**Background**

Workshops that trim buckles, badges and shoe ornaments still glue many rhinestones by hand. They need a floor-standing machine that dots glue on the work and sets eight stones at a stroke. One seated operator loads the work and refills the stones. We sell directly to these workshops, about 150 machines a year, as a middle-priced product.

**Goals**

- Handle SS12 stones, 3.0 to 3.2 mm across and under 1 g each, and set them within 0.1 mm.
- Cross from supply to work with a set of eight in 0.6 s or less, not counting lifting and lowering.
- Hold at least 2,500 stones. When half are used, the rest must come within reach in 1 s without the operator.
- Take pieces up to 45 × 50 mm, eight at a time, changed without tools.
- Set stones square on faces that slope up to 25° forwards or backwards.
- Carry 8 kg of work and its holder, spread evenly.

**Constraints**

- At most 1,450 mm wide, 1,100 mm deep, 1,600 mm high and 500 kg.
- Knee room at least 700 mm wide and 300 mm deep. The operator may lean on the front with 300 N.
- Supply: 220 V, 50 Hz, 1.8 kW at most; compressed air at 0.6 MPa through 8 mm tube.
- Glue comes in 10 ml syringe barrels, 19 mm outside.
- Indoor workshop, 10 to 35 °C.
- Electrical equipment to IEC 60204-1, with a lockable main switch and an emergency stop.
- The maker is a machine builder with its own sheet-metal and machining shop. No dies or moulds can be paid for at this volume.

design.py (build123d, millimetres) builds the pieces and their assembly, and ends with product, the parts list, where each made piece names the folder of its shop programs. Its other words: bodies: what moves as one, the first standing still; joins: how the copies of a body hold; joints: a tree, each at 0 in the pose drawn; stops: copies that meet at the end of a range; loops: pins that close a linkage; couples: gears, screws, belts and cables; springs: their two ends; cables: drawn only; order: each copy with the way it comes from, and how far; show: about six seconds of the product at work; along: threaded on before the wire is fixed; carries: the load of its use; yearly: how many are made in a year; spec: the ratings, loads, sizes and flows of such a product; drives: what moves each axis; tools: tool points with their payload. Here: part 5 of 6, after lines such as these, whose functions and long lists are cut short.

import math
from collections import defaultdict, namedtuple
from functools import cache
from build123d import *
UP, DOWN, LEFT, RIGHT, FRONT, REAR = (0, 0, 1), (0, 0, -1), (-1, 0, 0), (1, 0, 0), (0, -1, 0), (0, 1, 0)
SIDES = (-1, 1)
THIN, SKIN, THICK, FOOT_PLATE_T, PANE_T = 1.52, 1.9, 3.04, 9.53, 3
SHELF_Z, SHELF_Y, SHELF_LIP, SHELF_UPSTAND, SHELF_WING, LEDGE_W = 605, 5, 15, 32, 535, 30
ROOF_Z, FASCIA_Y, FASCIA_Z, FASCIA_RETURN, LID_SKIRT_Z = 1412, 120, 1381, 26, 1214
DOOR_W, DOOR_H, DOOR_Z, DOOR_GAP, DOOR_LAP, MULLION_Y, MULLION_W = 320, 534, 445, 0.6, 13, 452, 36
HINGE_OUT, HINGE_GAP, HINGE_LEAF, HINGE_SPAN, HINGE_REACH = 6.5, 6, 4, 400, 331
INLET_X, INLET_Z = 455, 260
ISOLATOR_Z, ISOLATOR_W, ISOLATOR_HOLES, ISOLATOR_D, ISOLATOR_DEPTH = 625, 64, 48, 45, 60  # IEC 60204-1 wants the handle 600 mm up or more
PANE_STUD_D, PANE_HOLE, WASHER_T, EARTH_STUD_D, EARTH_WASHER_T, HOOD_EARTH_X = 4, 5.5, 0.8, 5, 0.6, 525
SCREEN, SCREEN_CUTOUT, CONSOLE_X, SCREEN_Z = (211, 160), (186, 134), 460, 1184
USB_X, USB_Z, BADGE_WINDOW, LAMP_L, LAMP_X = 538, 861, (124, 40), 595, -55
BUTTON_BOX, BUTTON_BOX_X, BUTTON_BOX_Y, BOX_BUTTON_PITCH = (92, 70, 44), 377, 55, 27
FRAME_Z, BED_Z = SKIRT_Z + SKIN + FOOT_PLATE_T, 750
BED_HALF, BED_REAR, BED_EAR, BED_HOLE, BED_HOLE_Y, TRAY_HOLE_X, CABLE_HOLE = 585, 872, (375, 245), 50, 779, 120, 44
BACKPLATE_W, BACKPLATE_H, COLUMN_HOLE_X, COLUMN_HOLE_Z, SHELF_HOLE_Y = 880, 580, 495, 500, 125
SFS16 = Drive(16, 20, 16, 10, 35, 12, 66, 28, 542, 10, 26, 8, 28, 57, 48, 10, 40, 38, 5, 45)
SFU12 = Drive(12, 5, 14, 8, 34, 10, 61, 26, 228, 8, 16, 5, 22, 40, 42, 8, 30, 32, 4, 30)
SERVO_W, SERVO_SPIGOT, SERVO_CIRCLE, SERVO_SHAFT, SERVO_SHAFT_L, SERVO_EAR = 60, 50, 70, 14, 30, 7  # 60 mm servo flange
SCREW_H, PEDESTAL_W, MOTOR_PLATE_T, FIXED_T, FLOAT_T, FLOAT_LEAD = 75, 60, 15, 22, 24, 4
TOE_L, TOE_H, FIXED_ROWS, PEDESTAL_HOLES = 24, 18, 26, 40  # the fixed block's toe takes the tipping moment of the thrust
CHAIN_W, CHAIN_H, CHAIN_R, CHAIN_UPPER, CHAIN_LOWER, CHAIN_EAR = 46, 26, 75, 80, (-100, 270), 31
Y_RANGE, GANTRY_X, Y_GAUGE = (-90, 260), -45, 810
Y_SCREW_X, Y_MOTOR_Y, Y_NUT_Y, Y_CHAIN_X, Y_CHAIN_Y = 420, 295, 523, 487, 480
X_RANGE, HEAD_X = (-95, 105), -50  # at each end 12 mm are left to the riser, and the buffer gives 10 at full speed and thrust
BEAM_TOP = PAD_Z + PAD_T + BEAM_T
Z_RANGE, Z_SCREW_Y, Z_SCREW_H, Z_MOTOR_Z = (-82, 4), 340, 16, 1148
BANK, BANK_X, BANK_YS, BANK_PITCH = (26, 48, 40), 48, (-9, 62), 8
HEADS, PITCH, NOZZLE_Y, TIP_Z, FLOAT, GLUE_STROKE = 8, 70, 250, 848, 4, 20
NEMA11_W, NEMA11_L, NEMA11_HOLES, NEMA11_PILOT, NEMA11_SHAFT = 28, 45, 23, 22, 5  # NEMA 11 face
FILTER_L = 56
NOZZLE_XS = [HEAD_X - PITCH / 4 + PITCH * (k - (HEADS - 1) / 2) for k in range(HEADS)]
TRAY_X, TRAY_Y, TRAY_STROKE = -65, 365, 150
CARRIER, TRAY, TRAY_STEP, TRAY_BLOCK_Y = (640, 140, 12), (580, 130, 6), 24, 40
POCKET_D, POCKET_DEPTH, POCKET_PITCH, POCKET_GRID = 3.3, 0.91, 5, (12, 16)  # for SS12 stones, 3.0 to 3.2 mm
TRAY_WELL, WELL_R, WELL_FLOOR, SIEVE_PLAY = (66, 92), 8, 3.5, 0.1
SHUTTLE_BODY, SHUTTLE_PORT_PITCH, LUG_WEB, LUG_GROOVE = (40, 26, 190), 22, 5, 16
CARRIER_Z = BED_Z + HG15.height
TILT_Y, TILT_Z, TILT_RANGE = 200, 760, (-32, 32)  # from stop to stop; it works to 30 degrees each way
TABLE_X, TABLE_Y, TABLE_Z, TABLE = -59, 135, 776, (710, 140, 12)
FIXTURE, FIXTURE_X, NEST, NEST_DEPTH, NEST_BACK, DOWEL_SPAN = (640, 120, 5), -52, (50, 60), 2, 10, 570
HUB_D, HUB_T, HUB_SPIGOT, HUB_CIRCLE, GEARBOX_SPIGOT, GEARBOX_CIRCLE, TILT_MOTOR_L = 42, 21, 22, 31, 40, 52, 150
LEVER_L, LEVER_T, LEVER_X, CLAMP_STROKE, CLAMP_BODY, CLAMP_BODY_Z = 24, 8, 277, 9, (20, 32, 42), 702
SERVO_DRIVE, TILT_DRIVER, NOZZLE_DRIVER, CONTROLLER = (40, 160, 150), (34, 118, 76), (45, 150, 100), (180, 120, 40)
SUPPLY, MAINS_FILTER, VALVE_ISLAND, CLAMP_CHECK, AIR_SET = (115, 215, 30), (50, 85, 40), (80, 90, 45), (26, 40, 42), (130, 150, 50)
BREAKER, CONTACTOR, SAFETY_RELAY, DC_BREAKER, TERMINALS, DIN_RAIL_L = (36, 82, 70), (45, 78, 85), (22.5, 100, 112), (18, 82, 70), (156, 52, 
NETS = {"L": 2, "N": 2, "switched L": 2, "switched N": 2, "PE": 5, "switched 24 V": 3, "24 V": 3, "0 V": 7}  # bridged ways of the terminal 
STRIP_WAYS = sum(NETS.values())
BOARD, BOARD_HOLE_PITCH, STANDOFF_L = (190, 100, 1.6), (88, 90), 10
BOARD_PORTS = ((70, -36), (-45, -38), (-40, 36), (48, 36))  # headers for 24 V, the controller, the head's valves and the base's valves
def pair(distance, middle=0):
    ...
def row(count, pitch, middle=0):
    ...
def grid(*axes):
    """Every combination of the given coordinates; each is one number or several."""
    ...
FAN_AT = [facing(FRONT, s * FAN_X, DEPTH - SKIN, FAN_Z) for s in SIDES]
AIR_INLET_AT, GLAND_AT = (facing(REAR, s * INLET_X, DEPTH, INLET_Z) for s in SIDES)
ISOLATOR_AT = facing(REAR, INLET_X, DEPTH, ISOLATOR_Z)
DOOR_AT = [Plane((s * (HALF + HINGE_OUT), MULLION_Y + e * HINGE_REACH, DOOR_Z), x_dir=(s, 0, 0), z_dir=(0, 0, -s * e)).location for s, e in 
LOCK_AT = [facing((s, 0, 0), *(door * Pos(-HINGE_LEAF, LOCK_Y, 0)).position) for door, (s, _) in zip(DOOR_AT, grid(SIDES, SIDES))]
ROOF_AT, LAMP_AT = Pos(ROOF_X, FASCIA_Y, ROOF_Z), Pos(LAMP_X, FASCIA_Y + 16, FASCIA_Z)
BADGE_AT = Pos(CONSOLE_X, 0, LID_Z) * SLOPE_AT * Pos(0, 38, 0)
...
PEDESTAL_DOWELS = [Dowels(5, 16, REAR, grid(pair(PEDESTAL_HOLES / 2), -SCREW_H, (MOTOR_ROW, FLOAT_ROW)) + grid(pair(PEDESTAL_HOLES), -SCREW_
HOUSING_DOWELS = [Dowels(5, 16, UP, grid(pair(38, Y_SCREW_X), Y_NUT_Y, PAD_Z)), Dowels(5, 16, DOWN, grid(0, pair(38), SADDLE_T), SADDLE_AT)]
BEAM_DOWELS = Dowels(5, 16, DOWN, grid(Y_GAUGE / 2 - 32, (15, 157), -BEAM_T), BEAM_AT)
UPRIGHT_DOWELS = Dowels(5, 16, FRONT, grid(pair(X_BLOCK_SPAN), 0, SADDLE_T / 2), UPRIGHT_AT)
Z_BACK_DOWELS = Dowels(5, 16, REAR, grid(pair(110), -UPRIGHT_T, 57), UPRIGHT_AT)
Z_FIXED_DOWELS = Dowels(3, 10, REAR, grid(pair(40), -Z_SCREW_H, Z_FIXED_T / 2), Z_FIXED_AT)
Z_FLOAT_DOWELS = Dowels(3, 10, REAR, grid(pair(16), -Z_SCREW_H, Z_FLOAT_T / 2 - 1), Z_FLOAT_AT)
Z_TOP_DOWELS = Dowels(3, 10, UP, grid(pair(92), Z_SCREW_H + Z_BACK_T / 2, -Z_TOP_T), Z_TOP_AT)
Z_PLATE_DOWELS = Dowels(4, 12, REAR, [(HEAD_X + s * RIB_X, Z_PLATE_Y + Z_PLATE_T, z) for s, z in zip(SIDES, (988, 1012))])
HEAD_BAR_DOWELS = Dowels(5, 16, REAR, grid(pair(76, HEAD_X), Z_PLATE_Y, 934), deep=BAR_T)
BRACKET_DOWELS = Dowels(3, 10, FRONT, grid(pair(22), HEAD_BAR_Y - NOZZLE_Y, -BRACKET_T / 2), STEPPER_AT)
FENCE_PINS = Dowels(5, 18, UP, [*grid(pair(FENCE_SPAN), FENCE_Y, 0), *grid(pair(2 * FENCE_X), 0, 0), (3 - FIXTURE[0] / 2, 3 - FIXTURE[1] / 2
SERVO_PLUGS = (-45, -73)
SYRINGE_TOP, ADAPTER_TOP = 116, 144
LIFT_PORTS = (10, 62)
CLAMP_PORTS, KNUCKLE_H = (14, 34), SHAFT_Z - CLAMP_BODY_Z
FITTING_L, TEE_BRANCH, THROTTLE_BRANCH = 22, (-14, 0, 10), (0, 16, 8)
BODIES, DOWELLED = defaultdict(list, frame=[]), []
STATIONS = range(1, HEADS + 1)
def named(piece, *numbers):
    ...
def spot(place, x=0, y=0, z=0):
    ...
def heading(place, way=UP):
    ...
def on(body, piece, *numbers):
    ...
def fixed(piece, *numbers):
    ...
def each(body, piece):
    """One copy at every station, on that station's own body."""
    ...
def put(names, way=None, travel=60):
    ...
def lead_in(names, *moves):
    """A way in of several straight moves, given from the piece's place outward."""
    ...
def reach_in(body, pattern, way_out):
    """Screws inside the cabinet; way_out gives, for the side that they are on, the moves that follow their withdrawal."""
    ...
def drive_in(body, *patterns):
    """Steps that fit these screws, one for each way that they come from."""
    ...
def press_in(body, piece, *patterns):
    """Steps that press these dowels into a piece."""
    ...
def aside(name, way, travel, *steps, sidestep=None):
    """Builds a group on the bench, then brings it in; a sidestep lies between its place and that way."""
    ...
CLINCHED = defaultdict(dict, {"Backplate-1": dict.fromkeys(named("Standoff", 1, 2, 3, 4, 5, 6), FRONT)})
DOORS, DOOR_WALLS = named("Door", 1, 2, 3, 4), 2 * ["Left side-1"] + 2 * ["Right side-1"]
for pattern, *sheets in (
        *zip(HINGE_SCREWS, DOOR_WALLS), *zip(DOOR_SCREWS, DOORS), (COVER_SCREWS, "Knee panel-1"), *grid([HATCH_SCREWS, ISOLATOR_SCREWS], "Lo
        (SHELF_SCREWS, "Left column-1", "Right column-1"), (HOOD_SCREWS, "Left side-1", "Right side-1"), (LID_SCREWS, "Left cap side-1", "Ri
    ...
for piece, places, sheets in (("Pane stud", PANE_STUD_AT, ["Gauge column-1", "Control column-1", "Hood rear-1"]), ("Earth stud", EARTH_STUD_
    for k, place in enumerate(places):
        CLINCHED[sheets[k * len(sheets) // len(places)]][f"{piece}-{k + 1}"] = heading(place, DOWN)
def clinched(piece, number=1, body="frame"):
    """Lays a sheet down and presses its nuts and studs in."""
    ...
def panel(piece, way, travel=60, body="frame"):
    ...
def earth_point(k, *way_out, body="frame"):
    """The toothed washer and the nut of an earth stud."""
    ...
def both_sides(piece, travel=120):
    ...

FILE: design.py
def screw_set(k, base, carriage, rotor):
    """A ball screw with its nut housing and both bearing blocks."""
    n, to_tail, to_motor = k + 1, heading(DRIVE_AT[k]), heading(DRIVE_AT[k], DOWN)
    return sum([
        put(on(rotor, "Ball screw", n) + on(carriage, "Ball nut", n)),
        put(on(carriage, "YX"[k] + " nut housing"), to_motor, 360), drive_in(carriage, NUT_SCREWS[k]), press_in(carriage, "YX"[k] + " nut housing", HOUSING_DOWELS[k]),
        aside(f"fixed block {n}", to_motor, 130, put(on(base, "Fixed block", n)), put(on(base, "YX"[k] + " buffer", 1), to_tail)),
        *[put(on(rotor, "Thrust inner ring", m) + on(base, "Thrust outer ring", m), to_motor) for m in (2 * n, 2 * n - 1)],
        put(on(rotor, "Lock nut", n), to_motor), put(on(base, "Bearing cap", n), to_motor), drive_in(base, BEARING_CAP_SCREWS[k]),
        put(on(rotor, "Tail inner ring", n) + on(base, "Tail outer ring", n), to_tail),
        put(on(rotor, "E-clip", n), heading(DRIVE_AT[k], LEFT), 30),
        aside(f"float block {n}", to_tail, 80, put(on(base, "Float block", n)), put(on(base, "YX"[k] + " buffer", 2), to_motor))], [])


def screw_motor(k, base, rotor):
    to_motor = heading(DRIVE_AT[k], DOWN)
    return put(on(rotor, "Coupling", k + 1), to_motor, 70) + put(on(base, "Servo case", k + 1) + on(rotor, "Servo rotor", k + 1), to_motor) + drive_in(base, MOTOR_SCREWS[k])


def hung_door(k):
    """A door gets its hinges and lock on the bench; its cam is hooked behind the wall, and its hinges are then laid on."""
    door, lock, place = f"door {k}", f"lock {k}", DOOR_AT[k - 1]
    outward, hooked = heading(place, RIGHT), {"at": spot(place, -HINGE_OUT, HINGE_REACH - MULLION_W / 2), "axis": heading(place), "angle": 2}
    bench, coming = aside(
        door, outward, 60, clinched("Door", k, door), earth_point(7 + k, body=door),
        put(on(door, "Hinge leaf", 2 * k - 1, 2 * k) + fixed("Hinge base", 2 * k - 1, 2 * k) + on(door, "Lock case", k) + on(lock, "Lock handle", k), outward),
        drive_in(door, DOOR_SCREWS[k - 1], LOCK_SCREWS[k - 1]), put(on(lock, "Lock cam", k), heading(place, LEFT)), drive_in(lock, CAM_SCREWS[k - 1]),
        sidestep=heading(place * Rot(0, 0, hooked["angle"]), (0, -16, 0)))
    return [bench, {**coming, "turn": hooked}]


BASE = sum([
    put(fixed("Front sill")), put(fixed("Side rail", 1, 2), UP, 100), put(fixed("Corner post", 1, 2, 3, 4), UP, 100), put(fixed("Rear sill"), REAR, 100),
    put(fixed("Middle post", 1, 2), UP, 700), put(fixed("Side rail", 3, 4), UP, 200), put(fixed("Front bearer") + fixed("Rear bearer"), UP, 200),
    put(fixed("Foot plate", 1, 2, 3, 4), DOWN), put(fixed("Weld nut", 1, 2, 3, 4), DOWN), put(fixed("Floor pan"), DOWN), put(fixed("Column back", 1, 2), FRONT, 100),
    panel("Left side", LEFT, 100), panel("Right side", RIGHT, 100), panel("Left column", FRONT, 400), panel("Right column", FRONT, 400),
    panel("Lower rear", REAR), panel("Knee panel", FRONT, 400), drive_in("frame", KNEE_SCREWS[0]), put(fixed("Shelf bearer"), FRONT, 100),
    *[earth_point(k, (0, 0, 400)) for k in (4, 5, 6, 7)],
    put(fixed("Caster fork", 1, 2, 3, 4) + fixed("Caster wheel", 1, 2, 3, 4), DOWN), drive_in("frame", CASTER_SCREWS),
    *[aside(f"foot {k}", DOWN, 100, put(fixed("Foot", k) + fixed("Foot pad", k)), put(fixed("Foot nut", k), UP, 130)) for k in (1, 2, 3, 4)],
    lead_in(fixed("Fan", 1, 2), (0, -150, 0), (0, 0, 400)), drive_in("frame", FAN_SCREWS), put(fixed("Air inlet") + fixed("Gland"), REAR), put(fixed("Bulkhead nut", 1, 2), FRONT, 30),
    put(fixed("Isolator") + fixed("Isolator knob"), REAR, 80), drive_in("frame", ISOLATOR_SCREWS), lead_in(fixed("Grommet", 1, 3), (0, -100, 0), (0, 0, 400)),
    aside("backplate", UP, 700,
          clinched("Backplate"), earth_point(1),
          put(fixed("DIN rail") + fixed("Wiring duct") + fixed("Valve board"), REAR), drive_in("frame", DIN_RAIL_SCREWS, DUCT_SCREWS, BOARD_SCREWS),
          put(fixed("Servo drive", 1, 2, 3) + fixed("Tilt driver") + fixed("Nozzle driver", 1, 2) + fixed("Controller") + fixed("Power supply") + fixed("Mains filter"), REAR),
          put(fixed("Air set") + fixed("Valve island") + fixed("Clamp check valve"), FRONT), drive_in("frame", *CASE_SCREWS),
          put(fixed("Breaker") + fixed("Contactor", 1, 2) + fixed("Safety relay") + fixed("Control breaker") + fixed("Terminal strip"), REAR, 160), sidestep=(0, 70, 0)),
    reach_in("frame", BACKPLATE_SCREWS, lambda side: [(0, 200, 0), (0, 0, 700)]),
    aside("shelf", UP, 260, put(fixed("Shelf")), put(fixed("Button box") + fixed("Box button", 1, 2, 3) + fixed("Grommet", 2, 4), UP), drive_in("frame", BUTTON_BOX_SCREWS)),
    drive_in("frame", SHELF_SCREWS, KNEE_SCREWS[1])], [])

WORK_TABLE = aside(
    "work table", UP, 300,
    put(on("table", "Table")), put(on("table", "Locating pin", 5, 6), UP), press_in("table", "Table", FENCE_PINS), put(on("table", "Fixture"), UP),
    aside("left cheek", LEFT, 60, put(on("table", "Cheek", 1)), put(on("table", "Bush", 1), RIGHT), put(on("table", "Trunnion"), LEFT), drive_in("table", HUB_SCREWS[0])),
    drive_in("table", TABLE_SCREWS[0]),
    aside("rock shaft", RIGHT, 30, put(on("clamp", "Clamp shaft")), put(on("clamp", "Clamp finger", 1, 2, 3), LEFT, 720), put(on("clamp", "Clamp lever"), RIGHT), put(on("clamp", "Lever pin"), UP),
          put(on("clamp", "Shaft collar", 1), LEFT), put(on("clamp", "Shaft collar", 2), RIGHT), drive_in("clamp", FINGER_SCREWS, COLLAR_SCREWS)),
    aside("right cheek", RIGHT, 60, put(on("table", "Cheek", 2)), put(on("table", "Bush", 2), LEFT), put(on("table", "Tilt hub") + on("table", "Tilt flag pin") + on("table", "Tilt stop pin"), RIGHT),
          put(on("table", "Tilt buffer"), RIGHT), drive_in("table", HUB_SCREWS[1]),
          put(on("table", "Clamp cylinder") + on("clamp piston", "Clamp piston"), LEFT), drive_in("table", CLAMP_CYLINDER_SCREWS), put(on("clamp piston", "Knuckle pin"), LEFT)),
    put(on("table", "Tie bar"), DOWN), drive_in("table", TABLE_SCREWS[1], TIE_SCREWS),
    aside("bearing arm", LEFT, 30, put(fixed("Bearing arm")), put(on("table", "Trunnion inner ring") + fixed("Trunnion outer ring"), RIGHT)),
    aside("gearbox arm", RIGHT, 60, put(fixed("Gearbox arm")), put(fixed("Tilt motor") + on("table", "Tilt output"), RIGHT), put(fixed("Home sensor", 4), LEFT), put(fixed("Tilt cover"), UP),
          drive_in("frame", GEARBOX_SCREWS, SENSOR_SCREWS[3], TILT_COVER_SCREWS)),
    drive_in("table", HUB_SET_SCREW), sidestep=(0, -15.5, 0)) + drive_in("frame", ARM_SCREWS)

BED = aside(
    "bed", UP, 150,
    put(fixed("Bed")), press_in("frame", "Bed", RISER_DOWELS, PEDESTAL_DOWELS[0]), put(fixed("Riser", 1, 2), UP), drive_in("frame", RISER_SCREWS),
    put(fixed("Y rail", 1, 2) + fixed("Short rail", 3, 4, 5, 6) + fixed("Home sensor", 1) + fixed("Limit sensor", 1), UP, 160),
    drive_in("frame", Y_RAIL_SCREWS, TRAY_RAIL_SCREWS, SENSOR_SCREWS[0], LIMIT_SCREWS[0]),
    put(on("gantry", "Block HG20", 1, 2, 3, 4), FRONT, 360), put(fixed("Bed grommet", 1, 2), UP),
    put(on("lower tray", "Block HG15", 5, 6) + on("upper tray", "Block HG15", 7, 8), REAR, 230),
    aside("y screw set", UP, 170, screw_set(0, "frame", "gantry", "y screw"), put(on("gantry", "Home flag", 1), DOWN), drive_in("gantry", FLAG_SCREWS[0])),
    put(fixed("Motor plate", 1), UP, 170), drive_in("frame", PEDESTAL_SCREWS[0], TOE_SCREWS[0]),
    put(fixed("Chain run", 1) + on("gantry", "Chain bend", 1), UP, 170), drive_in("frame", CHAIN_FOOT_SCREWS[0]),
    WORK_TABLE, screw_motor(0, "frame", "y screw")) + drive_in("frame", BED_SCREWS)

SHUTTLE_WAY = (0, 125, 0), (0, 0, 200)
SHUTTLE_NUT_WAY = (0, -40, 0), (0, 0, 200)
SIEVES = {1: STATIONS, 2: [HEADS + k for k in STATIONS]}
TRAYS = sum([
    aside("lower carrier", UP, 140, put(on("lower tray", "Lower carrier")), put(on("lower tray", "Locating pin", 1, 2), UP), put(on("lower tray", "Tray lug", 1), DOWN), drive_in("lower tray", LUG_SCREWS)),
    drive_in("lower tray", LOWER_CARRIER_SCREWS), lead_in(fixed("Shuttle cylinder", 1) + on("lower tray", "Shuttle piston", 1), *SHUTTLE_WAY), drive_in("frame", SHUTTLE_SCREWS[0]),
    lead_in(on("lower tray", "Shuttle nut", 1), *SHUTTLE_NUT_WAY),
    aside("upper carrier", UP, 80, put(on("upper tray", "Upper carrier")), put(on("upper tray", "Locating pin", 3, 4) + on("upper tray", "Left tray arm") + on("upper tray", "Right tray arm"), UP),
          put(on("upper tray", "Carrier stop", 1, 2), FRONT), put(on("upper tray", "Tray lug", 2), DOWN), drive_in("upper tray", CARRIER_STOP_SCREWS, UPPER_CARRIER_SCREWS, UPPER_LUG_SCREWS)),
    drive_in("upper tray", TRAY_ARM_SCREWS), lead_in(fixed("Shuttle cylinder", 2) + on("upper tray", "Shuttle piston", 2), *SHUTTLE_WAY), drive_in("frame", SHUTTLE_SCREWS[1]),
    lead_in(on("upper tray", "Shuttle nut", 2), *SHUTTLE_NUT_WAY), lead_in(fixed("Throttle", 1, 2, 3, 4), (0, 20, 0), (0, 0, 200)),
    *[aside(f"stone tray {k}", UP, 60, put(on(body, "Stone tray", k)), put(on(body, "Sieve", *SIEVES[k]), UP)) for k, body in ((1, "lower tray"), (2, "upper tray"))],
    drive_in("lower tray", TRAY_SCREWS[0]), drive_in("upper tray", TRAY_SCREWS[1])], [])

PADS = sum([
    put(on("gantry", "Left pad") + on("gantry", "Right pad"), UP), drive_in("gantry", Y_BLOCK_SCREWS, Y_HOUSING_SCREWS),
    put(on("gantry", "Y chain plate"), UP), drive_in("gantry", Y_CHAIN_PLATE_SCREWS, CHAIN_END_SCREWS[0])], [])

GANTRY = aside(
    "gantry", UP, 100,
    put(on("gantry", "Beam")), press_in("gantry", "Beam", BEAM_DOWELS, PEDESTAL_DOWELS[1]),
    put(on("gantry", "X rail", 1, 2) + on("gantry", "Home sensor", 2) + on("gantry", "Limit sensor", 2), UP), drive_in("gantry", X_RAIL_SCREWS, SENSOR_SCREWS[1], LIMIT_SCREWS[1]),
    put(on("saddle", "Block HG20", 5, 6, 7, 8), LEFT, 320),
    aside("x screw set", UP, 80, screw_set(1, "gantry", "saddle", "x screw"),
          aside("saddle", DOWN, 120, put(on("saddle", "Saddle")), press_in("saddle", "Saddle", UPRIGHT_DOWELS), put(on("saddle", "Home flag", 2), DOWN), drive_in("saddle", FLAG_SCREWS[1])),
          drive_in("saddle", X_HOUSING_SCREWS), put(on("saddle", "Gusset", 1, 2), FRONT, 120), drive_in("saddle", GUSSET_SCREWS)),
    put(on("gantry", "Motor plate", 2), UP, 120), drive_in("gantry", PEDESTAL_SCREWS[1], TOE_SCREWS[1]), drive_in("saddle", X_BLOCK_SCREWS),
    put(on("gantry", "Earth washer", 12, 13), RIGHT, 120), drive_in("gantry", GANTRY_EARTH_SCREWS), screw_motor(1, "gantry", "x screw"),
    put(on("saddle", "X chain bracket"), REAR), drive_in("saddle", X_CHAIN_BRACKET_SCREWS),
    put(on("gantry", "Chain run", 2) + on("saddle", "Chain bend", 2), REAR, 90), drive_in("gantry", CHAIN_FOOT_SCREWS[1]), drive_in("saddle", CHAIN_END_SCREWS[1])) + drive_in("gantry", BEAM_SCREWS)

Z_SLIDE = aside(
    "z slide", FRONT, 80,
    put(on("saddle", "Z back")), press_in("saddle", "Z back", Z_BACK_DOWELS, Z_FIXED_DOWELS, Z_FLOAT_DOWELS, Z_TOP_DOWELS),
    put(on("saddle", "Earth washer", 14), REAR), drive_in("saddle", SLIDE_EARTH_SCREW),
    put(on("saddle", "Short rail", 1, 2), FRONT), drive_in("saddle", Z_RAIL_SCREWS), put(on("head", "Block HG15", 1, 2, 3, 4), DOWN, 200),
    aside("z screw set", FRONT, 60,
          put(on("z screw", "Z ball screw") + on("head", "Z ball nut")), put(on("head", "Z carriage"), DOWN, 140), drive_in("head", Z_NUT_SCREWS),
          aside("z fixed block", UP, 80, put(on("saddle", "Z fixed block")), put(on("saddle", "Ring buffer", 1), DOWN),
                *[put(on("z screw", "Z thrust inner ring", m) + on("saddle", "Z thrust outer ring", m), UP) for m in (2, 1)]),
          put(on("z screw", "Z lock nut"), UP), put(on("saddle", "Z bearing cap"), UP), drive_in("saddle", Z_CAP_SCREWS),
          aside("z float block", DOWN, 60, put(on("saddle", "Z float block")), put(on("z screw", "Z tail inner ring") + on("saddle", "Z tail outer ring"), UP), put(on("saddle", "Ring buffer", 2), UP))),
    drive_in("saddle", Z_FIXED_SCREWS, Z_FLOAT_SCREWS), drive_in("head", Z_BLOCK_SCREWS),
    put(on("saddle", "Z top"), UP), drive_in("saddle", Z_TOP_SCREWS), put(on("z screw", "Z coupling"), UP),
    put(on("saddle", "Z servo case") + on("z screw", "Z servo rotor"), UP), drive_in("saddle", MOTOR_SCREWS[2]),
    panel("Z cover", FRONT, 80, "saddle"), drive_in("saddle", *Z_COVER_SCREWS),
    put(on("saddle", "Ejector bank", 1, 2) + on("saddle", "Glue valve bank", 1, 2), UP, 120), put(on("saddle", "Home sensor", 3), FRONT),
    put(on("saddle", "Junction box"), LEFT), put(on("saddle", "Lift valve") + on("saddle", "Lift valve coil"), RIGHT),
    drive_in("saddle", BANK_SCREWS, SIDE_UNIT_SCREWS, SENSOR_SCREWS[2]), put(on("saddle", "Tee fitting", 1, 2), RIGHT), put(on("saddle", "Check valve"), REAR),
    put(on("saddle", "Upright"), REAR), drive_in("saddle", Z_BACK_SCREWS)) + drive_in("saddle", UPRIGHT_SCREWS)

HEAD = aside(
    "head", FRONT, 80,
    put(on("head", "Head bar")), press_in("head", "Head bar", HEAD_BAR_DOWELS, BRACKET_DOWELS),
    put(on("head", "Mini rail", 1, 2), FRONT), drive_in("head", MINI_RAIL_SCREWS), put(on("glue bar", "Mini block", 1, 2), UP),
    aside("glue bar", FRONT, 60, put(on("glue bar", "Glue bar")), put(on("glue bar", "Sleeve clamp", *STATIONS), FRONT), drive_in("glue bar", SLEEVE_CLAMP_SCREWS)),
    drive_in("glue bar", MINI_BLOCK_SCREWS),
    *[aside(f"lift {k}", UP, 60, put(on("head", "Lift bracket", k)), put(on("head", "Lift cylinder", k) + on("glue bar", "Lift piston", k), UP), put(on("glue bar", "Rod nut", k), DOWN)) for k in (1, 2)],
    drive_in("head", LIFT_BRACKET_SCREWS),
    put(on("head", "Nozzle bracket", *STATIONS), FRONT), drive_in("head", BRACKET_SCREWS),
    put(on("head", "Stepper case", *STATIONS) + each("nozzle", "Stepper rotor"), UP, 22), drive_in("head", STEPPER_SCREWS),
    *[aside(f"nozzle {k}", DOWN, 40, put(on(f"nozzle {k}", "Nozzle holder", k)), put(on(f"quill {k}", "Quill", k), UP), put(on(f"nozzle {k}", "Key pin", k), RIGHT, 12),
            put(on(f"nozzle {k}", "Quill spring", k), UP, 30)) + drive_in(f"nozzle {k}", HOLDER_SCREWS[k - 1]) for k in STATIONS],
    put(on("glue bar", "Syringe sleeve", *STATIONS), DOWN, 100), put(on("glue bar", "Sleeve keeper", *STATIONS), UP, 140), drive_in("glue bar", SLEEVE_SCREWS),
    aside("z plate", REAR, 60, put(on("head", "Z plate")), press_in("head", "Z plate", Z_PLATE_DOWELS)), put(on("head", "Home flag", 3), UP), drive_in("head", HEAD_BAR_SCREWS, FLAG_SCREWS[2]))
HEAD += drive_in("head", Z_PLATE_SCREWS) + put(on("head", "Inline filter", *STATIONS), UP)
HEAD += put([name for piece in ("Syringe", "Syringe adapter", "Needle") for name in on("glue bar", piece, *STATIONS)], UP, 150) + drive_in("glue bar", NOSE_SCREWS)

PANEL_BUTTONS = ("Tray button", "Stop button", "Power button", "Start button", "Reset button", "Glue button")
COVERS = sum([
    aside("hood", UP, 480,
          clinched("Hood rear"), panel("Gauge column", LEFT), panel("Control column", RIGHT), earth_point(2, (0, 0, 200)),
          put(fixed("Rear pane"), FRONT), put(fixed("Window frame"), FRONT), put(fixed("Side pane", 1), RIGHT), put(fixed("Side pane", 2), LEFT),
          *[put(fixed(piece, *range(first, first + 6)), way, 20) for piece, ways in (("Pane washer", (RIGHT, LEFT)), ("Pane nut", (RIGHT, LEFT, FRONT))) for first, way in zip((1, 7, 13), ways)],
          panel("Gauge plate", REAR), panel("Button plate", REAR), put(fixed("USB socket"), REAR), put(fixed("Regulator", 1, 2), REAR), put(fixed("Tube fitting", 1, 2, 3, 4), REAR),
          put(fixed("Screen case") + fixed("Screen glass") + fixed("Gauge case", 1, 2) + fixed("Gauge dial", 1, 2) + fixed("Regulator ring", 1, 2) + [fixed(b)[0] for b in PANEL_BUTTONS], FRONT),
          put(fixed("Button ring", 1, 2, 3, 4, 5, 6), REAR),
          drive_in("frame", GAUGE_PLATE_SCREWS, BUTTON_PLATE_SCREWS, USB_SCREWS, SCREEN_SCREWS, GAUGE_SCREWS)),
    reach_in("frame", HOOD_SCREWS, lambda side: [(-50 * side, 0, 0), (0, 0, 500)]),
    aside("lid", UP, 100,
          clinched("Roof"), both_sides("Cap cheek"), panel("Lid rear", REAR), put(fixed("Left cap") + fixed("Right cap"), UP, 180),
          panel("Left cap side", LEFT), panel("Right cap side", RIGHT), earth_point(3),
          panel("Badge plate", heading(BADGE_AT, DOWN)), put(fixed("Lamp"), DOWN), drive_in("frame", BADGE_SCREWS, LAMP_SCREWS)),
    reach_in("frame", LID_SCREWS, lambda side: [(-300 * side, 0, 0), (0, -800, 0)]),
    *[lead_in(fixed("Door catch", k), (-5 * side, 0, 0), (0, 120, 0), (60 * side, 0, 0)) for k, side in zip((1, 2), SIDES)], drive_in("frame", CATCH_SCREWS),
    *[hung_door(k) for k in (1, 2, 3, 4)],
    put(fixed("Knee cover", 1, 2), FRONT), put(fixed("Rear hatch"), REAR), drive_in("frame", *HINGE_SCREWS, COVER_SCREWS, HATCH_SCREWS)], [])


# ---------------------------------------------------------------- Joins and joints

def joined(how, *pairs):
    return [[a, b, how] for a, b in pairs]


def in_turn(first, second, *numbers):
    return zip(named(first, *numbers), named(second, *numbers))


# The tube frame is MIG-welded; the sheet seams are TIG-stitched.
WELDS = joined(
    "weld",
    *[(f"Side rail-{r}", f"{post}-{p}") for r, side in ((1, 1), (2, 2), (3, 1), (4, 2)) for post, p in (("Corner post", 2 * side - 1), ("Corner post", 2 * side), ("Middle post", side))],
    *grid("Front sill-1", named("Side rail", 1, 2)), *grid("Front bearer-1", named("Side rail", 3, 4)), *grid(["Rear sill-1", "Rear bearer-1"], named("Corner post", 2, 4)),
    *in_turn("Foot plate", "Corner post", 1, 2, 3, 4), *zip(named("Foot plate", 1, 2, 3, 4), named("Side rail", 1, 1, 2, 2)), *in_turn("Weld nut", "Foot plate", 1, 2, 3, 4),
    *grid("Floor pan-1", ["Front sill-1", "Rear sill-1"]), *grid(named("Column back", 1, 2), ["Front sill-1", "Front bearer-1"]),
    *grid("Left side-1", ["Left column-1", "Lower rear-1", *named("Corner post", 1, 2), *named("Foot plate", 1, 2)]),
    *grid("Right side-1", ["Right column-1", "Lower rear-1", *named("Corner post", 3, 4), *named("Foot plate", 3, 4)]),
    *grid(["Front sill-1", "Shelf bearer-1"], ["Left column-1", "Right column-1"]), *grid("Hood rear-1", ["Gauge column-1", "Control column-1"]),
    *grid("Roof-1", ["Lid rear-1", *named("Cap cheek", 1, 2)]), ("Left cap-1", "Cap cheek-1"), ("Right cap-1", "Cap cheek-2"),
    ("Left cap-1", "Left cap side-1"), ("Right cap-1", "Right cap side-1"), *grid("Lid rear-1", ["Left cap side-1", "Right cap side-1"]))
PRESSED = joined(
    "press",
    *[(sheet, fastener) for sheet, fasteners in CLINCHED.items() for fastener in fasteners], *DOWELLED,
    *grid("Bed-1", named("Bed grommet", 1, 2)), *grid("Lever pin-1", ["Clamp lever-1", "Clamp shaft-1"]), *in_turn("Tail inner ring", "Ball screw", 1, 2),
    ("Z tail inner ring-1", "Z ball screw-1"), ("Trunnion inner ring-1", "Trunnion-1"), ("Trunnion outer ring-1", "Bearing arm-1"),
    *in_turn("Key pin", "Nozzle holder", *STATIONS), *in_turn("Bush", "Cheek", 1, 2), ("Knuckle pin-1", "Clamp piston-1"), *grid(["Tilt flag pin-1", "Tilt stop pin-1"], "Cheek-2"),
    *grid("Lower carrier-1", named("Locating pin", 1, 2)), *grid("Upper carrier-1", named("Locating pin", 3, 4)), *grid("Table-1", named("Locating pin", 5, 6)))
OTHER_JOINS = [
    *joined("clamp", *in_turn("Coupling", "Ball screw", 1, 2), *in_turn("Coupling", "Servo rotor", 1, 2), *grid("Z coupling-1", ["Z ball screw-1", "Z servo rotor-1"])),
    *joined("glue", ("Ring buffer-1", "Z fixed block-1"), ("Ring buffer-2", "Z float block-1"), ("Tilt buffer-1", "Tilt stop pin-1"), ("Screen glass-1", "Screen case-1")),
    *joined("glue", *[(f"Stone tray-{k}", sieve) for k, numbers in SIEVES.items() for sieve in named("Sieve", *numbers)]),
    *joined("snap", *grid(["Breaker-1", "Contactor-1", "Contactor-2", "Safety relay-1", "Control breaker-1", "Terminal strip-1"], "DIN rail-1"), *zip(named("Grommet", 1, 3), named("Column back", 1, 2)), *grid(named("Grommet", 2, 4), "Shelf-1")),
    *joined("rests", ("Fixture-1", "Table-1"))]  # two dowels locate the fixture, and the clamp's fingers hold it down


def joint(name, kind, base, moves, at, axis, limits=None, **more):
    return {"name": name, "type": kind, "on": base, "moves": moves, "at": spot(at), "axis": axis, **({"range": limits} if limits else {}), **more}


JOINTS = [
    joint("y", "slide", "frame", "gantry", PAD_AT[1], REAR, Y_RANGE),
    joint("x", "slide", "gantry", "saddle", SADDLE_AT, RIGHT, X_RANGE),
    joint("z", "slide", "saddle", "head", CARRIAGE_AT, UP, Z_RANGE),  # over the trays and the work the controller ends the stroke sooner
    *[joint(f"{axis} screw", "hinge", base, f"{axis} screw", at, heading(at)) for axis, base, at in (("y", "frame", Y_DRIVE_AT), ("x", "gantry", X_DRIVE_AT), ("z", "saddle", Z_DRIVE_AT))],
    joint("glue lift", "slide", "head", "glue bar", GLUE_BAR_AT, DOWN, (0, GLUE_STROKE)),
    *[joint(f"turn {k}", "hinge", "head", f"nozzle {k}", STEPPER_AT[k - 1], UP, (-180, 180)) for k in STATIONS],
    *[joint(f"float {k}", "slide", f"nozzle {k}", f"quill {k}", NOZZLE_AT[k - 1], UP, (0, FLOAT)) for k in STATIONS],
    joint("lower tray", "slide", "frame", "lower tray", CARRIER_AT[0], REAR, (0, TRAY_STROKE)),
    joint("upper tray", "slide", "frame", "upper tray", CARRIER_AT[1], FRONT, (0, TRAY_STROKE)),
    joint("tilt", "hinge", "frame", "table", HUB_AT[1], RIGHT, TILT_RANGE),
    joint("unclamp", "slide", "table", "clamp piston", CLAMP_CYLINDER_AT, DOWN, (0, CLAMP_STROKE)),
    joint("rock shaft", "hinge", "table", "clamp", SHAFT_AT, RIGHT),  # it rocks only the 20 degrees that the cylinder gives it
    *[joint(f"door {k}", "hinge", "frame", f"door {k}", place, heading(place, DOWN), (0, 90), after={f"lock {k}": 90}, holds_by=[f"Lock cam-{k}", DOOR_WALLS[k - 1]]) for k, place in enumerate(DOOR_AT, 1)],
    *[joint(f"lock {k}", "hinge", f"door {k}", f"lock {k}", LOCK_AT[k - 1], (e, 0, 0), (0, 90), holds_by=[f"Lock case-{k}", f"Lock handle-{k}"]) for k, (_, e) in enumerate(grid(SIDES, SIDES), 1)],
]


def stops(name, first, second, *ends):
    return [{"joint": name, "at": end, "between": [first, second]} for end in ends]


STOPS = sum([
    *[stops("y", "Y nut housing-1", f"Y buffer-{k}", end) for k, end in zip((1, 2), Y_RANGE)], *[stops("x", "Saddle-1", f"X buffer-{k}", end) for k, end in zip((2, 1), X_RANGE)],
    *[stops("z", "Z ball nut-1", f"Ring buffer-{k}", end) for k, end in zip((2, 1), Z_RANGE)],
    *[stops("glue lift", f"Lift piston-{k}", f"Lift cylinder-{k}", 0, GLUE_STROKE) for k in (1, 2)],
    stops("tilt", "Tilt buffer-1", "Gearbox arm-1", *TILT_RANGE), stops("unclamp", "Clamp piston-1", "Clamp cylinder-1", CLAMP_STROKE),
    stops("lower tray", "Shuttle piston-1", "Shuttle cylinder-1", 0, TRAY_STROKE), stops("upper tray", "Shuttle piston-2", "Shuttle cylinder-2", 0, TRAY_STROKE),
    *[stops(f"float {k}", f"Quill-{k}", f"Nozzle holder-{k}", 0) + stops(f"float {k}", f"Quill-{k}", f"Stepper rotor-{k}", FLOAT) for k in STATIONS],
    *[stops(f"door {k}", f"Hinge leaf-{2 * k}", f"Hinge base-{2 * k}", 90) for k in (1, 2, 3, 4)]], [])


def thrust(torque, drive):
    """Newtons from a ball screw that is 90% efficient."""
    return round(0.9 * 2 * math.pi * torque * 1000 / drive.lead)


def air_force(bore, rod, megapascals):
    return round(math.pi / 4 * (bore ** 2 - rod ** 2) * megapascals)


DRIVES = [
    {"joint": "y", "by": ["Servo case-1", "Servo rotor-1"], "rated": thrust(1.27, SFS16), "peak": thrust(3.8, SFS16), "speed": 1000},
    {"joint": "x", "by": ["Servo case-2", "Servo rotor-2"], "rated": thrust(1.27, SFS16), "peak": thrust(3.8, SFS16), "speed": 1000},
    {"joint": "z", "by": ["Z servo case-1", "Z servo rotor-1"], "rated": thrust(0.64, SFU12), "peak": thrust(1.9, SFU12), "speed": 250, "brake": True},
    {"joint": "glue lift", "by": ["Lift cylinder-1", "Lift piston-1"], "rated": 2 * air_force(16, 5, 0.33), "peak": 2 * air_force(16, 5, 0.4), "speed": 150},
    *[{"joint": name, "by": [f"Shuttle cylinder-{k}", f"Shuttle piston-{k}"], "rated": air_force(20, 8, 0.35), "peak": air_force(20, 8, 0.4), "speed": 200} for k, name in ((1, "lower tray"), (2, "upper tray"))],
    *[{"joint": f"turn {k}", "by": [f"Stepper case-{k}", f"Stepper rotor-{k}"], "rated": 0.07, "peak": 0.1, "speed": 1800} for k in STATIONS],
    {"joint": "tilt", "by": ["Tilt motor-1", "Tilt output-1"], "rated": 7, "peak": 10.8, "speed": 180, "brake": True},
    {"joint": "unclamp", "by": ["Clamp cylinder-1", "Clamp piston-1"], "rated": air_force(16, 6, 0.35), "peak": air_force(16, 6, 0.4), "speed": 50},
]
COUPLES = [
    {"follows": "y screw", "drive": "y", "ratio": -360 / SFS16.lead, "between": ["Ball screw-1", "Ball nut-1"], "unit": True},
    {"follows": "x screw", "drive": "x", "ratio": 360 / SFS16.lead, "between": ["Ball screw-2", "Ball nut-2"], "unit": True},
    {"follows": "z screw", "drive": "z", "ratio": 360 / SFU12.lead, "between": ["Z ball screw-1", "Z ball nut-1"], "unit": True},
]


# ---------------------------------------------------------------- Cables and tubes

LEAD, SIGNAL, LIVE, NEUTRAL, LOW_VOLT, EARTH = "black rubber", "grey plastic", "#6b4423 plastic", "#6fa8dc plastic", "#b02a20 plastic", "#7fae2b plastic"
AIR, GLUE_AIR = "#2a62c4 plastic", "#d5d8d8 plastic"
CABLES = []


def cable(d, finish, *route):
    """Lays a lead or tube. The route holds corners, which are rounded, and axes, which it follows; a body's name counts for what comes after it."""
    body, marks, through = "frame", [], []
    for item in route:
        if isinstance(item, str):
            body = item
        else:
            marks.append((body, item.position, item.direction) if isinstance(item, Axis) else (body, Vector(item), None))
    for k, (body, point, way) in enumerate(marks):
        before, after = point - marks[max(k - 1, 0)][1], marks[min(k + 1, len(marks) - 1)][1] - point
        if way is not None or k in (0, len(marks) - 1) or before.get_angle(after) < 3:
            through.append((body, point, before + after if way is None else way))
        else:
            back = min(3.8 * d * math.tan(math.radians(before.get_angle(after)) / 2), before.length * (0.95 if k == 1 else 0.49), after.length * (0.95 if k == len(marks) - 2 else 0.49))
            through += [(body, point - before.normalized() * back, before), (body, point + after.normalized() * back, after)]
    CABLES.append({"d": d, "finish": finish, "through": [[body, [round(v, 2) for v in point], [round(v, 3) for v in way.normalized()]] for body, point, way in through]})


def socket(place, case, count, k, across=0):
    return Vector(spot(place, across, row(count, case[1] / (count + 0.5))[k], case[2]))


def terminal(place, case, poles, k, side=1):
    return Vector(spot(place, row(poles, case[0] / poles)[k], side * (case[1] / 2 - 5), 0.75 * case[2] - 4))


WAY_NETS = [net for net, ways in NETS.items() for _ in range(ways)]
FREE_TERMINALS = {net: iter(grid((1, -1), [k for k, other in enumerate(WAY_NETS) if other == net])) for net in NETS}


def strip(net):
    """The strip's next free terminal on that net."""
    side, k = next(FREE_TERMINALS[net])
    return terminal(TERMINALS_AT, TERMINALS, STRIP_WAYS, k, side)


def lug(stud, x, y):
    return Vector(spot(stud, x, y, 5.3))


def screw_lug(k, out=0):
    return Vector(spot(EARTH_SCREW_AT[k], -4, 0, 2.2 + out))


def contactor(n, k, side=1):
    """A contactor's terminal; they are for L, N, 24 V, the mirror contact and the coil."""
    return terminal(CONTACTOR_AT[n], CONTACTOR, 5, k, side)


def relay(k, side=1):
    return terminal(SAFETY_RELAY_AT, SAFETY_RELAY, 4, k, side)


def controller_port(k):
    return socket(CONTROLLER_AT, CONTROLLER, 3, k % 3, row(20, 5.4)[k])


def board_port(k):
    return Vector(spot(BOARD_AT, *BOARD_PORTS[k], STANDOFF_L - SKIN + BOARD[2]))


DUCT_LANES = iter(grid(row(8, 4.5, BACKPLATE_Y + 22), row(7, 5, DUCT_Z)))
LOOM_YS = iter(range(590, 790, 4))


def jumper(d, finish, a, b, reach=45):
    """A wire straight across from one terminal to another."""
    out = max(a.Y, b.Y) + reach
    cable(d, finish, a, (a.X, out, a.Z), (b.X, out, b.Z), b)


def ducted(d, finish, a, b):
    """A wire between two units on the backplate: by way of the duct, or straight across it where one end lies over the other."""
    if abs(a.X - b.X) < 7 * d:
        return jumper(d, finish, a, b)
    y, z = next(DUCT_LANES)
    legs = [[end, (end.X, out, end.Z), (end.X, out, z), (end.X, y, z)] for end in (a, b) for out in [max(end.Y + 20, y + 25) + 12 + abs(end.Z - z) / 12]]
    cable(d, finish, *legs[0], *legs[1][::-1])


def loom(start, lane):
    """From a socket or port, across the base behind the drives, into a lane."""
    start, first, y = Vector(start), Vector(lane[0]), next(LOOM_YS)
    return [start, (start.X, y, start.Z), (first.X, y, first.Z), *lane]


def column_lane(side, k, z):
    """Through the back of a column and the shelf's wing, up to a height."""
    across, layer = (grid(row(4, 7.5), row(3, 7.5)) + grid(row(3, 7.5), pair(28)))[k]
    x = side * (COLUMN_HOLE_X + across)
    return [(x, BACKPLATE_Y, COLUMN_HOLE_Z + layer), (x, SHELF_HOLE_Y + layer, COLUMN_HOLE_Z + layer), (x, SHELF_HOLE_Y + layer, z)]


def chain_lane(axis, k):
    """Along the lower run, round the bend and out of the upper run."""
    across, layer = grid(row(6, 6.6), pair(8))[k]
    base, carriage = (("frame", "gantry"), ("gantry", "saddle"))[axis]
    at = CHAIN_AT[axis] * Pos(0, across, CHAIN_TOP / 2)
    bend = [at * Rot(0, angle, 0) * Pos(0, 0, layer - CHAIN_R) for angle in range(0, 181, 45)]
    return [base, spot(bend[0], BED_HOLE_Y - Y_CHAIN_Y + layer), carriage, *[Axis(spot(link), heading(link, LEFT)) for link in bend], spot(bend[-1], -CHAIN_UPPER - (30 - layer, 45 + across)[axis])]


def to_gantry(k):
    """Up through the bed, along the Y chain, and over the end of the beam."""
    chain = chain_lane(0, k)
    (x, hole, _), (_, y, _) = chain[1], chain[-1]
    z = BEAM_TOP + 22 + x - Y_CHAIN_X
    return [(x, hole, 650), *chain, (x, y, z), (420, y, z)]


def to_saddle(k):
    chain = chain_lane(1, k ^ 1)  # the two layers change places in the quarter twist between the chains
    x, _, z = chain[-1]
    return [*to_gantry(k), *chain, (x, 500, z)]


# Mains: the cord's earth core goes to the backplate, its other two to the isolator
CORD_END = Vector(INLET_X, 600, INLET_Z)

cable(8, LEAD, spot(GLAND_AT, z=25), CORD_END)
cable(3, EARTH, Axis(CORD_END + Vector(2, 0, 0), FRONT), Axis(lug(EARTH_AT, -4, 0), FRONT))
for pole, (net, finish) in enumerate((("L", LIVE), ("N", NEUTRAL))):
    across = 8 * pole - 8
    core, breaker = CORD_END + Vector(-1, 0, 3.4 * pole - 1.7), terminal(BREAKER_AT, BREAKER, 2, pole, -1)
    feed, load = (Vector(spot(ISOLATOR_AT, 16 * pole - 8, y, -ISOLATOR_DEPTH)) for y in pair(24))
    cable(3, finish, core, (core.X, 574 + 4 * pole, core.Z), (feed.X, 574 + 4 * pole, feed.Z), feed)
    cable(3, finish, load, *[(x, 556 + 4 * pole, z) for x, z in ((load.X, load.Z), (load.X, breaker.Z + 14), (breaker.X, breaker.Z))], breaker)
    ducted(3, finish, terminal(BREAKER_AT, BREAKER, 2, pole), socket(MAINS_FILTER_AT, MAINS_FILTER, 2, 0, across))
    ducted(3, finish, socket(MAINS_FILTER_AT, MAINS_FILTER, 2, 1, across), strip(net))
    ducted(3, finish, strip(net), socket(SUPPLY_AT, SUPPLY, 2, 0, across) + Vector(across / 2, 0, 0))
    ducted(3, finish, strip(net), contactor(0, pole))
    jumper(3, finish, contactor(0, pole, -1), contactor(1, pole, -1), 16 + 4 * pole)
    ducted(3, finish, contactor(1, pole), strip(f"switched {net}"))
    for drive in SERVO_DRIVE_AT:
        ducted(3, finish, strip(f"switched {net}"), socket(drive, SERVO_DRIVE, 4, 0, across))
for end in (lug(EARTH_AT, 0, 4), socket(MAINS_FILTER_AT, MAINS_FILTER, 2, 0, 8), socket(SUPPLY_AT, SUPPLY, 2, 0, 8) + Vector(4, 0, 0), *[socket(drive, SERVO_DRIVE, 4, 0, 8) for drive in SERVO_DRIVE_AT]):
    ducted(3, EARTH, strip("PE"), end)

# 24 V and signals on the backplate
SUPPLY_OUT = [socket(SUPPLY_AT, SUPPLY, 2, 1, across) + Vector(across / 2, 0, 0) for across in row(3, 10)]
ducted(3.5, LEAD, SUPPLY_OUT[0], strip("0 V"))
ducted(3, EARTH, strip("0 V"), strip("PE"))
ducted(3.5, LOW_VOLT, SUPPLY_OUT[1], contactor(0, 2))
jumper(3.5, LOW_VOLT, contactor(0, 2, -1), contactor(1, 2, -1), 25)
ducted(3.5, LOW_VOLT, contactor(1, 2), strip("switched 24 V"))
ducted(3.5, LOW_VOLT, SUPPLY_OUT[2], terminal(DC_BREAKER_AT, DC_BREAKER, 1, 0))
for n in (0, 1):
    ducted(2.5, LOW_VOLT, relay(1 + n, -1), contactor(n, 4))
    ducted(2.5, LEAD, contactor(n, 4, -1), strip("0 V"))
ducted(2.5, SIGNAL, relay(3, -1), contactor(0, 3))
jumper(2.5, SIGNAL, contactor(0, 3, -1), contactor(1, 3, -1), 30)
for pole, (net, finish) in enumerate((("24 V", LOW_VOLT), ("0 V", LEAD))):
    for end in (relay(0, 1 - 2 * pole), controller_port(15 + pole)):
        ducted(2.5, finish, strip(net), end)
for pole, (net, finish) in enumerate((("switched 24 V", LOW_VOLT), ("0 V", LEAD))):
    ducted(3, finish, strip(net), board_port(0) + Vector(1.9 - 3.8 * pole, 0, 0))
for k, (driver, case, count) in enumerate([(TILT_DRIVER_AT, TILT_DRIVER, 3), *[(place, NOZZLE_DRIVER, 4) for place in NOZZLE_DRIVER_AT]]):
    ducted(3, LOW_VOLT, strip("switched 24 V"), socket(driver, case, count, 0, -8))
    ducted(3, LEAD, strip("0 V"), socket(driver, case, count, 0, 8))
    ducted(4, SIGNAL, controller_port(4 + k), socket(driver, case, count, 1))
for k, drive in enumerate(SERVO_DRIVE_AT):
    ducted(4, SIGNAL, controller_port(1 + k), socket(drive, SERVO_DRIVE, 4, 1, 4))
ducted(4, SIGNAL, controller_port(0), relay(1))
ducted(5, SIGNAL, controller_port(19), board_port(1))

# Servo motors: a power and an encoder cable each
PLUG_REACH = SERVO_W / 2 + 10
for k, (d, finish, along) in enumerate(zip((6, 5), (LEAD, SIGNAL), SERVO_PLUGS)):
    y_drive, x_drive, z_drive = (socket(drive, SERVO_DRIVE, 4, 2 + k) for drive in SERVO_DRIVE_AT)
    y_plug, x_plug, z_plug = ([spot(motor, -PLUG_REACH - out, 0, along) for out in (stand_off, 0)] for motor, stand_off in zip((*DRIVE_AT, Z_DRIVE_AT * Rot(0, 0, 90)), (50 - 14 * k, 45, 23 + 9 * k)))
    cable(d, finish, *loom(y_drive, column_lane(1, 11 - 3 * k, y_plug[0][2])), *y_plug)
    cable(d, finish, *loom(x_drive, to_gantry(2 + k)), *x_plug)
    cable(d, finish, *loom(z_drive, to_saddle(7 + k)), (*z_plug[0][:2], 1105 + 10 * k), *z_plug)

# Earth bonds across the guides, to the X motor's plate and on to the Z slide
cable(3, EARTH, *loom(strip("PE"), to_gantry(0)), screw_lug(0, 40), screw_lug(0))
cable(3, EARTH, "gantry", screw_lug(1), screw_lug(1, 20), (screw_lug(1, 20).X, *chain_lane(1, 0)[1][1:]), *chain_lane(1, 0), screw_lug(2, 110), screw_lug(2))

# Earth bonds to the welded cabinet, the hood and the lid, and a slack one across each door's hinges
HOOD_STUD, LID_STUD, WALL_STUDS, DOOR_STUDS = *EARTH_STUD_AT[1:3], EARTH_STUD_AT[3:7], EARTH_STUD_AT[7:]
cable(3, EARTH, *loom(lug(EARTH_AT, 0, -4), [spot(WALL_STUDS[3], 0, 4, 70), lug(WALL_STUDS[3], 0, 4)]))
cable(3, EARTH, *loom(strip("PE"), [(Y_CHAIN_X + 8, BED_HOLE_Y + 14, z) for z in (650, BED_Z + 14)]), *[(HOOD_EARTH_X, BED_REAR - 6, z) for z in (BED_Z + 14, lug(HOOD_STUD, 0, -4).Z)], lug(HOOD_STUD, 0, -4))
cable(3, EARTH, lug(HOOD_STUD, 0, 4), spot(HOOD_STUD, 0, 4, 24), spot(LID_STUD, 0, -4, 22), lug(LID_STUD, 0, -4))
for k, (wall, door) in enumerate(zip(WALL_STUDS, DOOR_STUDS), 1):
    inward, end = Vector(heading(wall)), lug(door, 4, 0)
    cable(3, EARTH, Axis(lug(wall, 0, -4), inward), Axis(end + inward * 60 + Vector(0, 0, 20), DOWN), f"door {k}", Axis(end + inward * 25 + Vector(0, 0, -70), -inward), Axis(end, UP))

# Trunks to the junction box: two for the steppers, one for valves and sensors
for k, start in enumerate([*[socket(driver, NOZZLE_DRIVER, 4, 3) for driver in NOZZLE_DRIVER_AT], board_port(2)]):
    cable(6.4, LEAD, *loom(start, to_saddle(4 + k)), *[spot(JUNCTION_AT, -18 - out, 12 * k - 18, 9) for out in (60, 0)])

# Air: inlet, service unit, the two regulators with their gauges, and three lines to the head
AIR_PORTS = [[spot(AIR_SET_AT, s * AIR_SET[0] / 2, y, z) for y, z in ((4, 14), (15, 36), (27, 14))] for s in SIDES]
ISLAND_PORTS = [spot(VALVE_ISLAND_AT, VALVE_ISLAND[0] / 2, y, 24) for y in row(7, 12)]


def round_backplate(port, x):
    """From a port on the front of the backplate to beyond its edge."""
    return port, (x, *port[1:])


cable(8, AIR, spot(AIR_INLET_AT, z=-20), (-INLET_X, 600, INLET_Z), (-INLET_X, 500, AIR_PORTS[0][0][2]), *round_backplate(AIR_PORTS[0][0], -INLET_X)[::-1])
cable(6, AIR, AIR_PORTS[1][0], spot(VALVE_ISLAND_AT, -VALVE_ISLAND[0] / 2, 4, 14))
for k, (regulator, gauge, bank) in enumerate(zip(REGULATOR_AT, GAUGE_AT, (EJECTOR_AT[1], GLUE_VALVE_AT[1]))):
    port, edge = round_backplate(AIR_PORTS[0][1 + k], -470 - 8 * k)
    inlet, outlet = ([*column_lane(-1, lane, spot(regulator, y=-160)[2]), spot(regulator, 0, -60, -120 - y / 2 + 9 * k), spot(regulator, 0, y, -120 - y / 2 + 9 * k), spot(regulator, 0, y, z)]
                     for lane, (_, y, z) in zip((4 - k, 8 - k), REGULATOR_PORTS))
    cable(6, AIR, port, *loom(edge, inlet))
    cable(6, AIR, *outlet[:0:-1], *loom(outlet[0], to_saddle(10 + k)), spot(bank, 48 - 8 * k, 50, 10), spot(bank, 48 - 8 * k, 0, 10), spot(bank, BANK[0] / 2, 0, 10))
    cable(4, AIR, spot(regulator, -14, 0, -55), spot(regulator, -14, 0, -72), spot(gauge, z=-72), spot(gauge, z=-36))
cable(6, AIR, AIR_PORTS[1][2], (-60, *AIR_PORTS[1][2][1:]), (40, AIR_PORTS[1][2][1], 400), *loom((460, AIR_PORTS[1][2][1], 400), to_saddle(9)), *[spot(CHECK_VALVE_AT, z=FITTING_L + out) for out in (40, 0)])
cable(6, AIR, "saddle", *[spot(bank, 0, y, 10) for bank, y in zip(sorted(2 * EJECTOR_AT, key=spot), (-15, -40, -40, -15))])
cable(6, AIR, "saddle", *[spot(bank, -s * BANK[0] / 2, -11, 10) for s, bank in zip(SIDES, GLUE_VALVE_AT)])

# Sensors of X and Y: each lead passes the limit sensor on its way to the home sensor
cable(3, SIGNAL, *loom(controller_port(7), to_gantry(1)), (380, 540, BEAM_TOP + 4), *[spot(FIXED_AT[1], x, z - SCREW_H, FIXED_T + along) for x, z, along in ((-80, 4, 12), (-55, TOE_H + 3, 12), (-22, TOE_H + 3, 12), (-22, TOE_H + 3, 40))],
      spot(LIMIT_AT[1], 60, 0, 4), spot(LIMIT_AT[1], 3.5, 0, 4))
cable(3, SIGNAL, *loom(controller_port(8), [(Y_CHAIN_X, BED_HOLE_Y + 14, z) for z in (650, BED_Z + 14)]), spot(LIMIT_AT[0], 36, 0, 4), spot(LIMIT_AT[0], 3.5, 0, 4))
for body, limit, home in zip(("frame", "gantry"), LIMIT_AT, HOME_AT):
    cable(3, SIGNAL, body, spot(limit, -3.5, 0, 4), spot(home, 3.5, 0, 4))

# Tray cylinders: two tubes and a reed switch lead each
for k, (s, cylinder) in enumerate(zip(SIDES, SHUTTLE_AT)):
    for n, throttle in enumerate(THROTTLE_AT[2 * k:2 * k + 2]):
        (port, edge), (x, y, z) = round_backplate(ISLAND_PORTS[2 * k + n], 470 + 12 * k + 6 * n), spot(throttle, *THROTTLE_BRANCH)
        over = z + 20 + 6 * n
        cable(4, AIR, port, *loom(edge, [(TRAY_HOLE_X + 7 * s, BED_HOLE_Y + 8 * n - 8, height) for height in (690, over)]), (x, y, over), (x, y, z))
    x, y, z = spot(cylinder, 0, 4, -SHUTTLE_BODY[2])
    cable(3, SIGNAL, *loom(controller_port(9 + k), [(TRAY_HOLE_X + 7 * s, BED_HOLE_Y + 8, height) for height in (690, z)]), (x, BED_HOLE_Y + 8, z), (x, y, z))

# Work table
for k, height in enumerate(CLAMP_PORTS):
    inlet, outlet = (spot(CLAMP_CHECK_AT, 12 * k - 6, s * CLAMP_CHECK[1] / 2, 24) for s in (1, -1))
    cable(4, LEAD, ISLAND_PORTS[4 + k], inlet)
    port, edge = round_backplate(outlet, 494 + 6 * k)
    cable(4, LEAD, port, *loom(edge, column_lane(1, k, 650 + 6 * k)), Axis((420, SHELF_HOLE_Y - 8 + 8 * k, 650 + 6 * k), LEFT),
          Axis((360, 15, 685 + 16 * k), LEFT), "table", Axis(spot(CLAMP_CYLINDER_AT, 5, -23.5, height), LEFT))
cable(2, LEAD, *loom(controller_port(18), column_lane(1, 12, 662)), Axis((420, SHELF_HOLE_Y - 16, 662), LEFT),
      Axis((360, 8, 693), LEFT), "table", Axis(spot(CLAMP_CYLINDER_AT, 20, -31, 24), LEFT), Axis(spot(CLAMP_CYLINDER_AT, 0, -CLAMP_BODY[1] / 2, 24), REAR))
cable(5, LEAD, *loom(socket(TILT_DRIVER_AT, TILT_DRIVER, 3, 2), column_lane(1, 5, TILT_Z)), spot(GEARBOX_AT, (SERVO_W - 3) / 2, 0, 8 - TILT_MOTOR_L))
cable(3, SIGNAL, *loom(controller_port(11), column_lane(1, 2, 705)), spot(SENSOR_AT[3], 43, 0, 4), spot(SENSOR_AT[3], 3.5, 0, 4))

# Controls, lamp, fans and the valves in the base
cable(5, SIGNAL, *loom(controller_port(12), column_lane(1, 7, SCREEN_Z)), spot(SCREEN_AT, 39, 0, -32))
cable(3, LEAD, spot(USB_AT, z=-30), spot(USB_AT, z=-75), spot(SCREEN_AT, USB_X - CONSOLE_X, -50, -75), spot(SCREEN_AT, USB_X - CONSOLE_X, -50, -32))
for start, k, button in ((relay(2), 4, BUTTON_AT[1]), (controller_port(13), 9, BUTTON_AT[5])):
    cable(4, SIGNAL, *loom(start, column_lane(1, k, spot(button, y=4)[2])), spot(button, 0, 4, -70), spot(button, 0, 4, -32))
for button, leads in ((BUTTON_AT[2], {16: terminal(DC_BREAKER_AT, DC_BREAKER, 1, 0, -1), 17: strip("24 V")}), (BUTTON_AT[4], {13: contactor(1, 3), 14: relay(3)})):
    for (k, start), y in zip(leads.items(), pair(8)):
        cable(2.5, LOW_VOLT, *loom(start, column_lane(1, k, spot(button, y=y)[2])), spot(button, 0, y, -70), spot(button, 0, y, -32))
for a, b in ((5, 0), (0, 3)):
    cable(3, SIGNAL, *[spot(BUTTON_AT[k], shift, shift, z) for k, shift, z in ((a, -3, -32), (a, -3, -48), (b, 3, -48), (b, 3, -32))])
cable(4, SIGNAL, *loom(controller_port(14), column_lane(1, 3, SHELF_Z + 22)), (450, 112, SHELF_Z + 22), *[spot(BUTTON_BOX_AT, 30, BUTTON_BOX[1] / 2 + out, 22) for out in (22, 0)])
for k, port in enumerate((ISLAND_PORTS[6], AIR_PORTS[1][1])):
    z = 408 + 6 * k
    cable(4, LOW_VOLT, *loom(board_port(3) + Vector(8 * k - 4, 0, 0), [(-450, port[1], z)]), (port[0] + 25, port[1], z), (port[0] + 25, *port[1:]), port)
cable(3, SIGNAL, *loom(controller_port(17), [(-458, AIR_PORTS[0][1][1], 420)]), spot(AIR_SET_AT, -10, 110, 36), spot(AIR_SET_AT, -10, 35, 36))
for pole, (net, finish) in enumerate((("24 V", LOW_VOLT), ("0 V", LEAD))):
    cable(2, finish, *loom(strip(net), column_lane(1, 6 + 4 * pole, FASCIA_Z - 7)), spot(LAMP_AT, LAMP_L / 2, 6 * pole - 3, -7))
    for k, fan in enumerate(FAN_AT):
        cable(2, finish, *loom(strip(net), [spot(fan, 43 + 4 * pole, 4 * pole - 47, 25)]))

# On the Z slide: leads from the junction box to the valves and the home sensor
for k, bank in enumerate((EJECTOR_AT[0], GLUE_VALVE_AT[0])):
    cable(3, LEAD, "saddle", *[spot(JUNCTION_AT, 3 - 14 * k, 18, z) for z in (18, 32)], spot(bank, -47, 0, 10), spot(bank, -BANK[0] / 2, 0, 10))
for banks, way in ((EJECTOR_AT, -1), (GLUE_VALVE_AT, 1)):
    cable(3, LEAD, "saddle", *[spot(bank, 0, way * y, 24) for bank, y in zip(sorted(2 * banks, key=spot), (15, 29, 29, 15))])
cable(3, LEAD, "saddle", spot(JUNCTION_AT, 18, -21, 5), spot(JUNCTION_AT, 46, -21, 5), spot(LIFT_VALVE_AT, -46, -36, 12), spot(LIFT_VALVE_AT, -11, -36, 12))
cable(2, SIGNAL, "saddle", spot(JUNCTION_AT, 18, -2, 4), spot(JUNCTION_AT, 27, -2, 4), spot(SENSOR_AT[2], 39, 0, 4), spot(SENSOR_AT[2], 3.5, 0, 4))

# Loops from the Z slide down to the head: for each station a vacuum tube, a glue-air tube and the stepper's lead. Their bellies are the slack for the Z stroke.
BELLY_Y, BELLY_Z = NOZZLE_Y - 100, 1110
for k, (stepper, syringe) in enumerate(zip(STEPPER_AT, SYRINGE_AT)):
    side, rank = SIDES[k >= HEADS / 2], int(abs(k - (HEADS - 1) / 2))
    outward = Vector(side * rank, -1, -0.1 - 0.22 * rank).normalized()
    for banks, finish, rise, body, end in ((EJECTOR_AT, AIR, 18, "head", spot(stepper, z=NEMA11_L + FILTER_L)), (GLUE_VALVE_AT, GLUE_AIR, 36, "glue bar", spot(syringe, z=ADAPTER_TOP))):
        port = Vector(spot(banks[side > 0], 0, row(4, BANK_PITCH)[rank], BANK[2]))
        crest = Vector(port.X + side * (6 + 9 * rank), 298 + 11 * rank, port.Z + rise + 2 * rank)
        cable(4, finish, "saddle", Axis(port, UP), Axis(crest, outward), body, Axis((end[0] - 8 * side * rank, BELLY_Y, BELLY_Z), DOWN), Axis(end, DOWN))
    if side < 0:
        start = [Axis(spot(JUNCTION_AT, 13 - 8 * rank, 26, 12), UP), Axis((HEAD_X - 80 - 12 * rank, 300 + 5 * rank, 1160 + 14 * rank), outward)]
    else:
        start = [Axis(spot(JUNCTION_AT, 18, 6 + 5 * rank, 12), FRONT), Axis((HEAD_X - 20, 278, 1120 + 5 * rank), (1, 0, 0.15 * rank)),
                 *[Axis((HEAD_X + 60 + 20 * rank, 268, 1130 + 24 * rank), RIGHT)] * (rank > 0)]
    cable(3, LEAD, "saddle", *start, "head", Axis((NOZZLE_XS[k] + 6 * side, BELLY_Y, BELLY_Z - 50), DOWN), Axis(spot(stepper, 0, -NEMA11_W / 2 - 3.5, NEMA11_L - 10), DOWN))
for k, (height, tee) in enumerate(zip(LIFT_PORTS, TEE_AT)):
    left, right = ([Axis(spot(lift, -s * 25, 38, height), (s, 0, 0)), Axis(spot(lift, 0, 15, height), FRONT)] for s, lift in zip(SIDES, LIFT_AT))
    cable(4, AIR, "saddle", Axis(spot(tee, *TEE_BRANCH), FRONT), Axis((HEAD_X + 30, 280, 1085 + 12 * k), LEFT), Axis((HEAD_X - 110, 286, 1135 + 12 * k), LEFT), "head", *left)
    cable(4, AIR, "saddle", Axis(spot(tee, z=FITTING_L), RIGHT), Axis((HEAD_X + 155, 326, 1150 + 12 * k), RIGHT), "head", *right)
cable(2, LEAD, "saddle", Axis(spot(JUNCTION_AT, 8, -10, 18), LEFT), Axis((HEAD_X - 135, 312, 1145), LEFT), "head", Axis(spot(LIFT_AT[0], 8.75, 0, 46), LEFT))



STONE_H, WORK_TILT = 1.2, -15
_, NEST_Y, PLACE_Z = spot(Pos(0, TILT_Y - NOZZLE_Y, TILT_Z + STONE_H - TIP_Z) * Rot(WORK_TILT, 0, 0), 0, NEST_BACK, TABLE_Z + TABLE[2] + FIXTURE[2] - TILT_Z)
PICK_Y, PICK_Z = TRAY_Y + CARRIER[1] / 2 + row(POCKET_GRID[1], POCKET_PITCH)[0] - NOZZLE_Y, CARRIER_Z + CARRIER[2] + WELL_FLOOR + STONE_H - TIP_Z
TURNS = [f"turn {k}" for k in STATIONS]
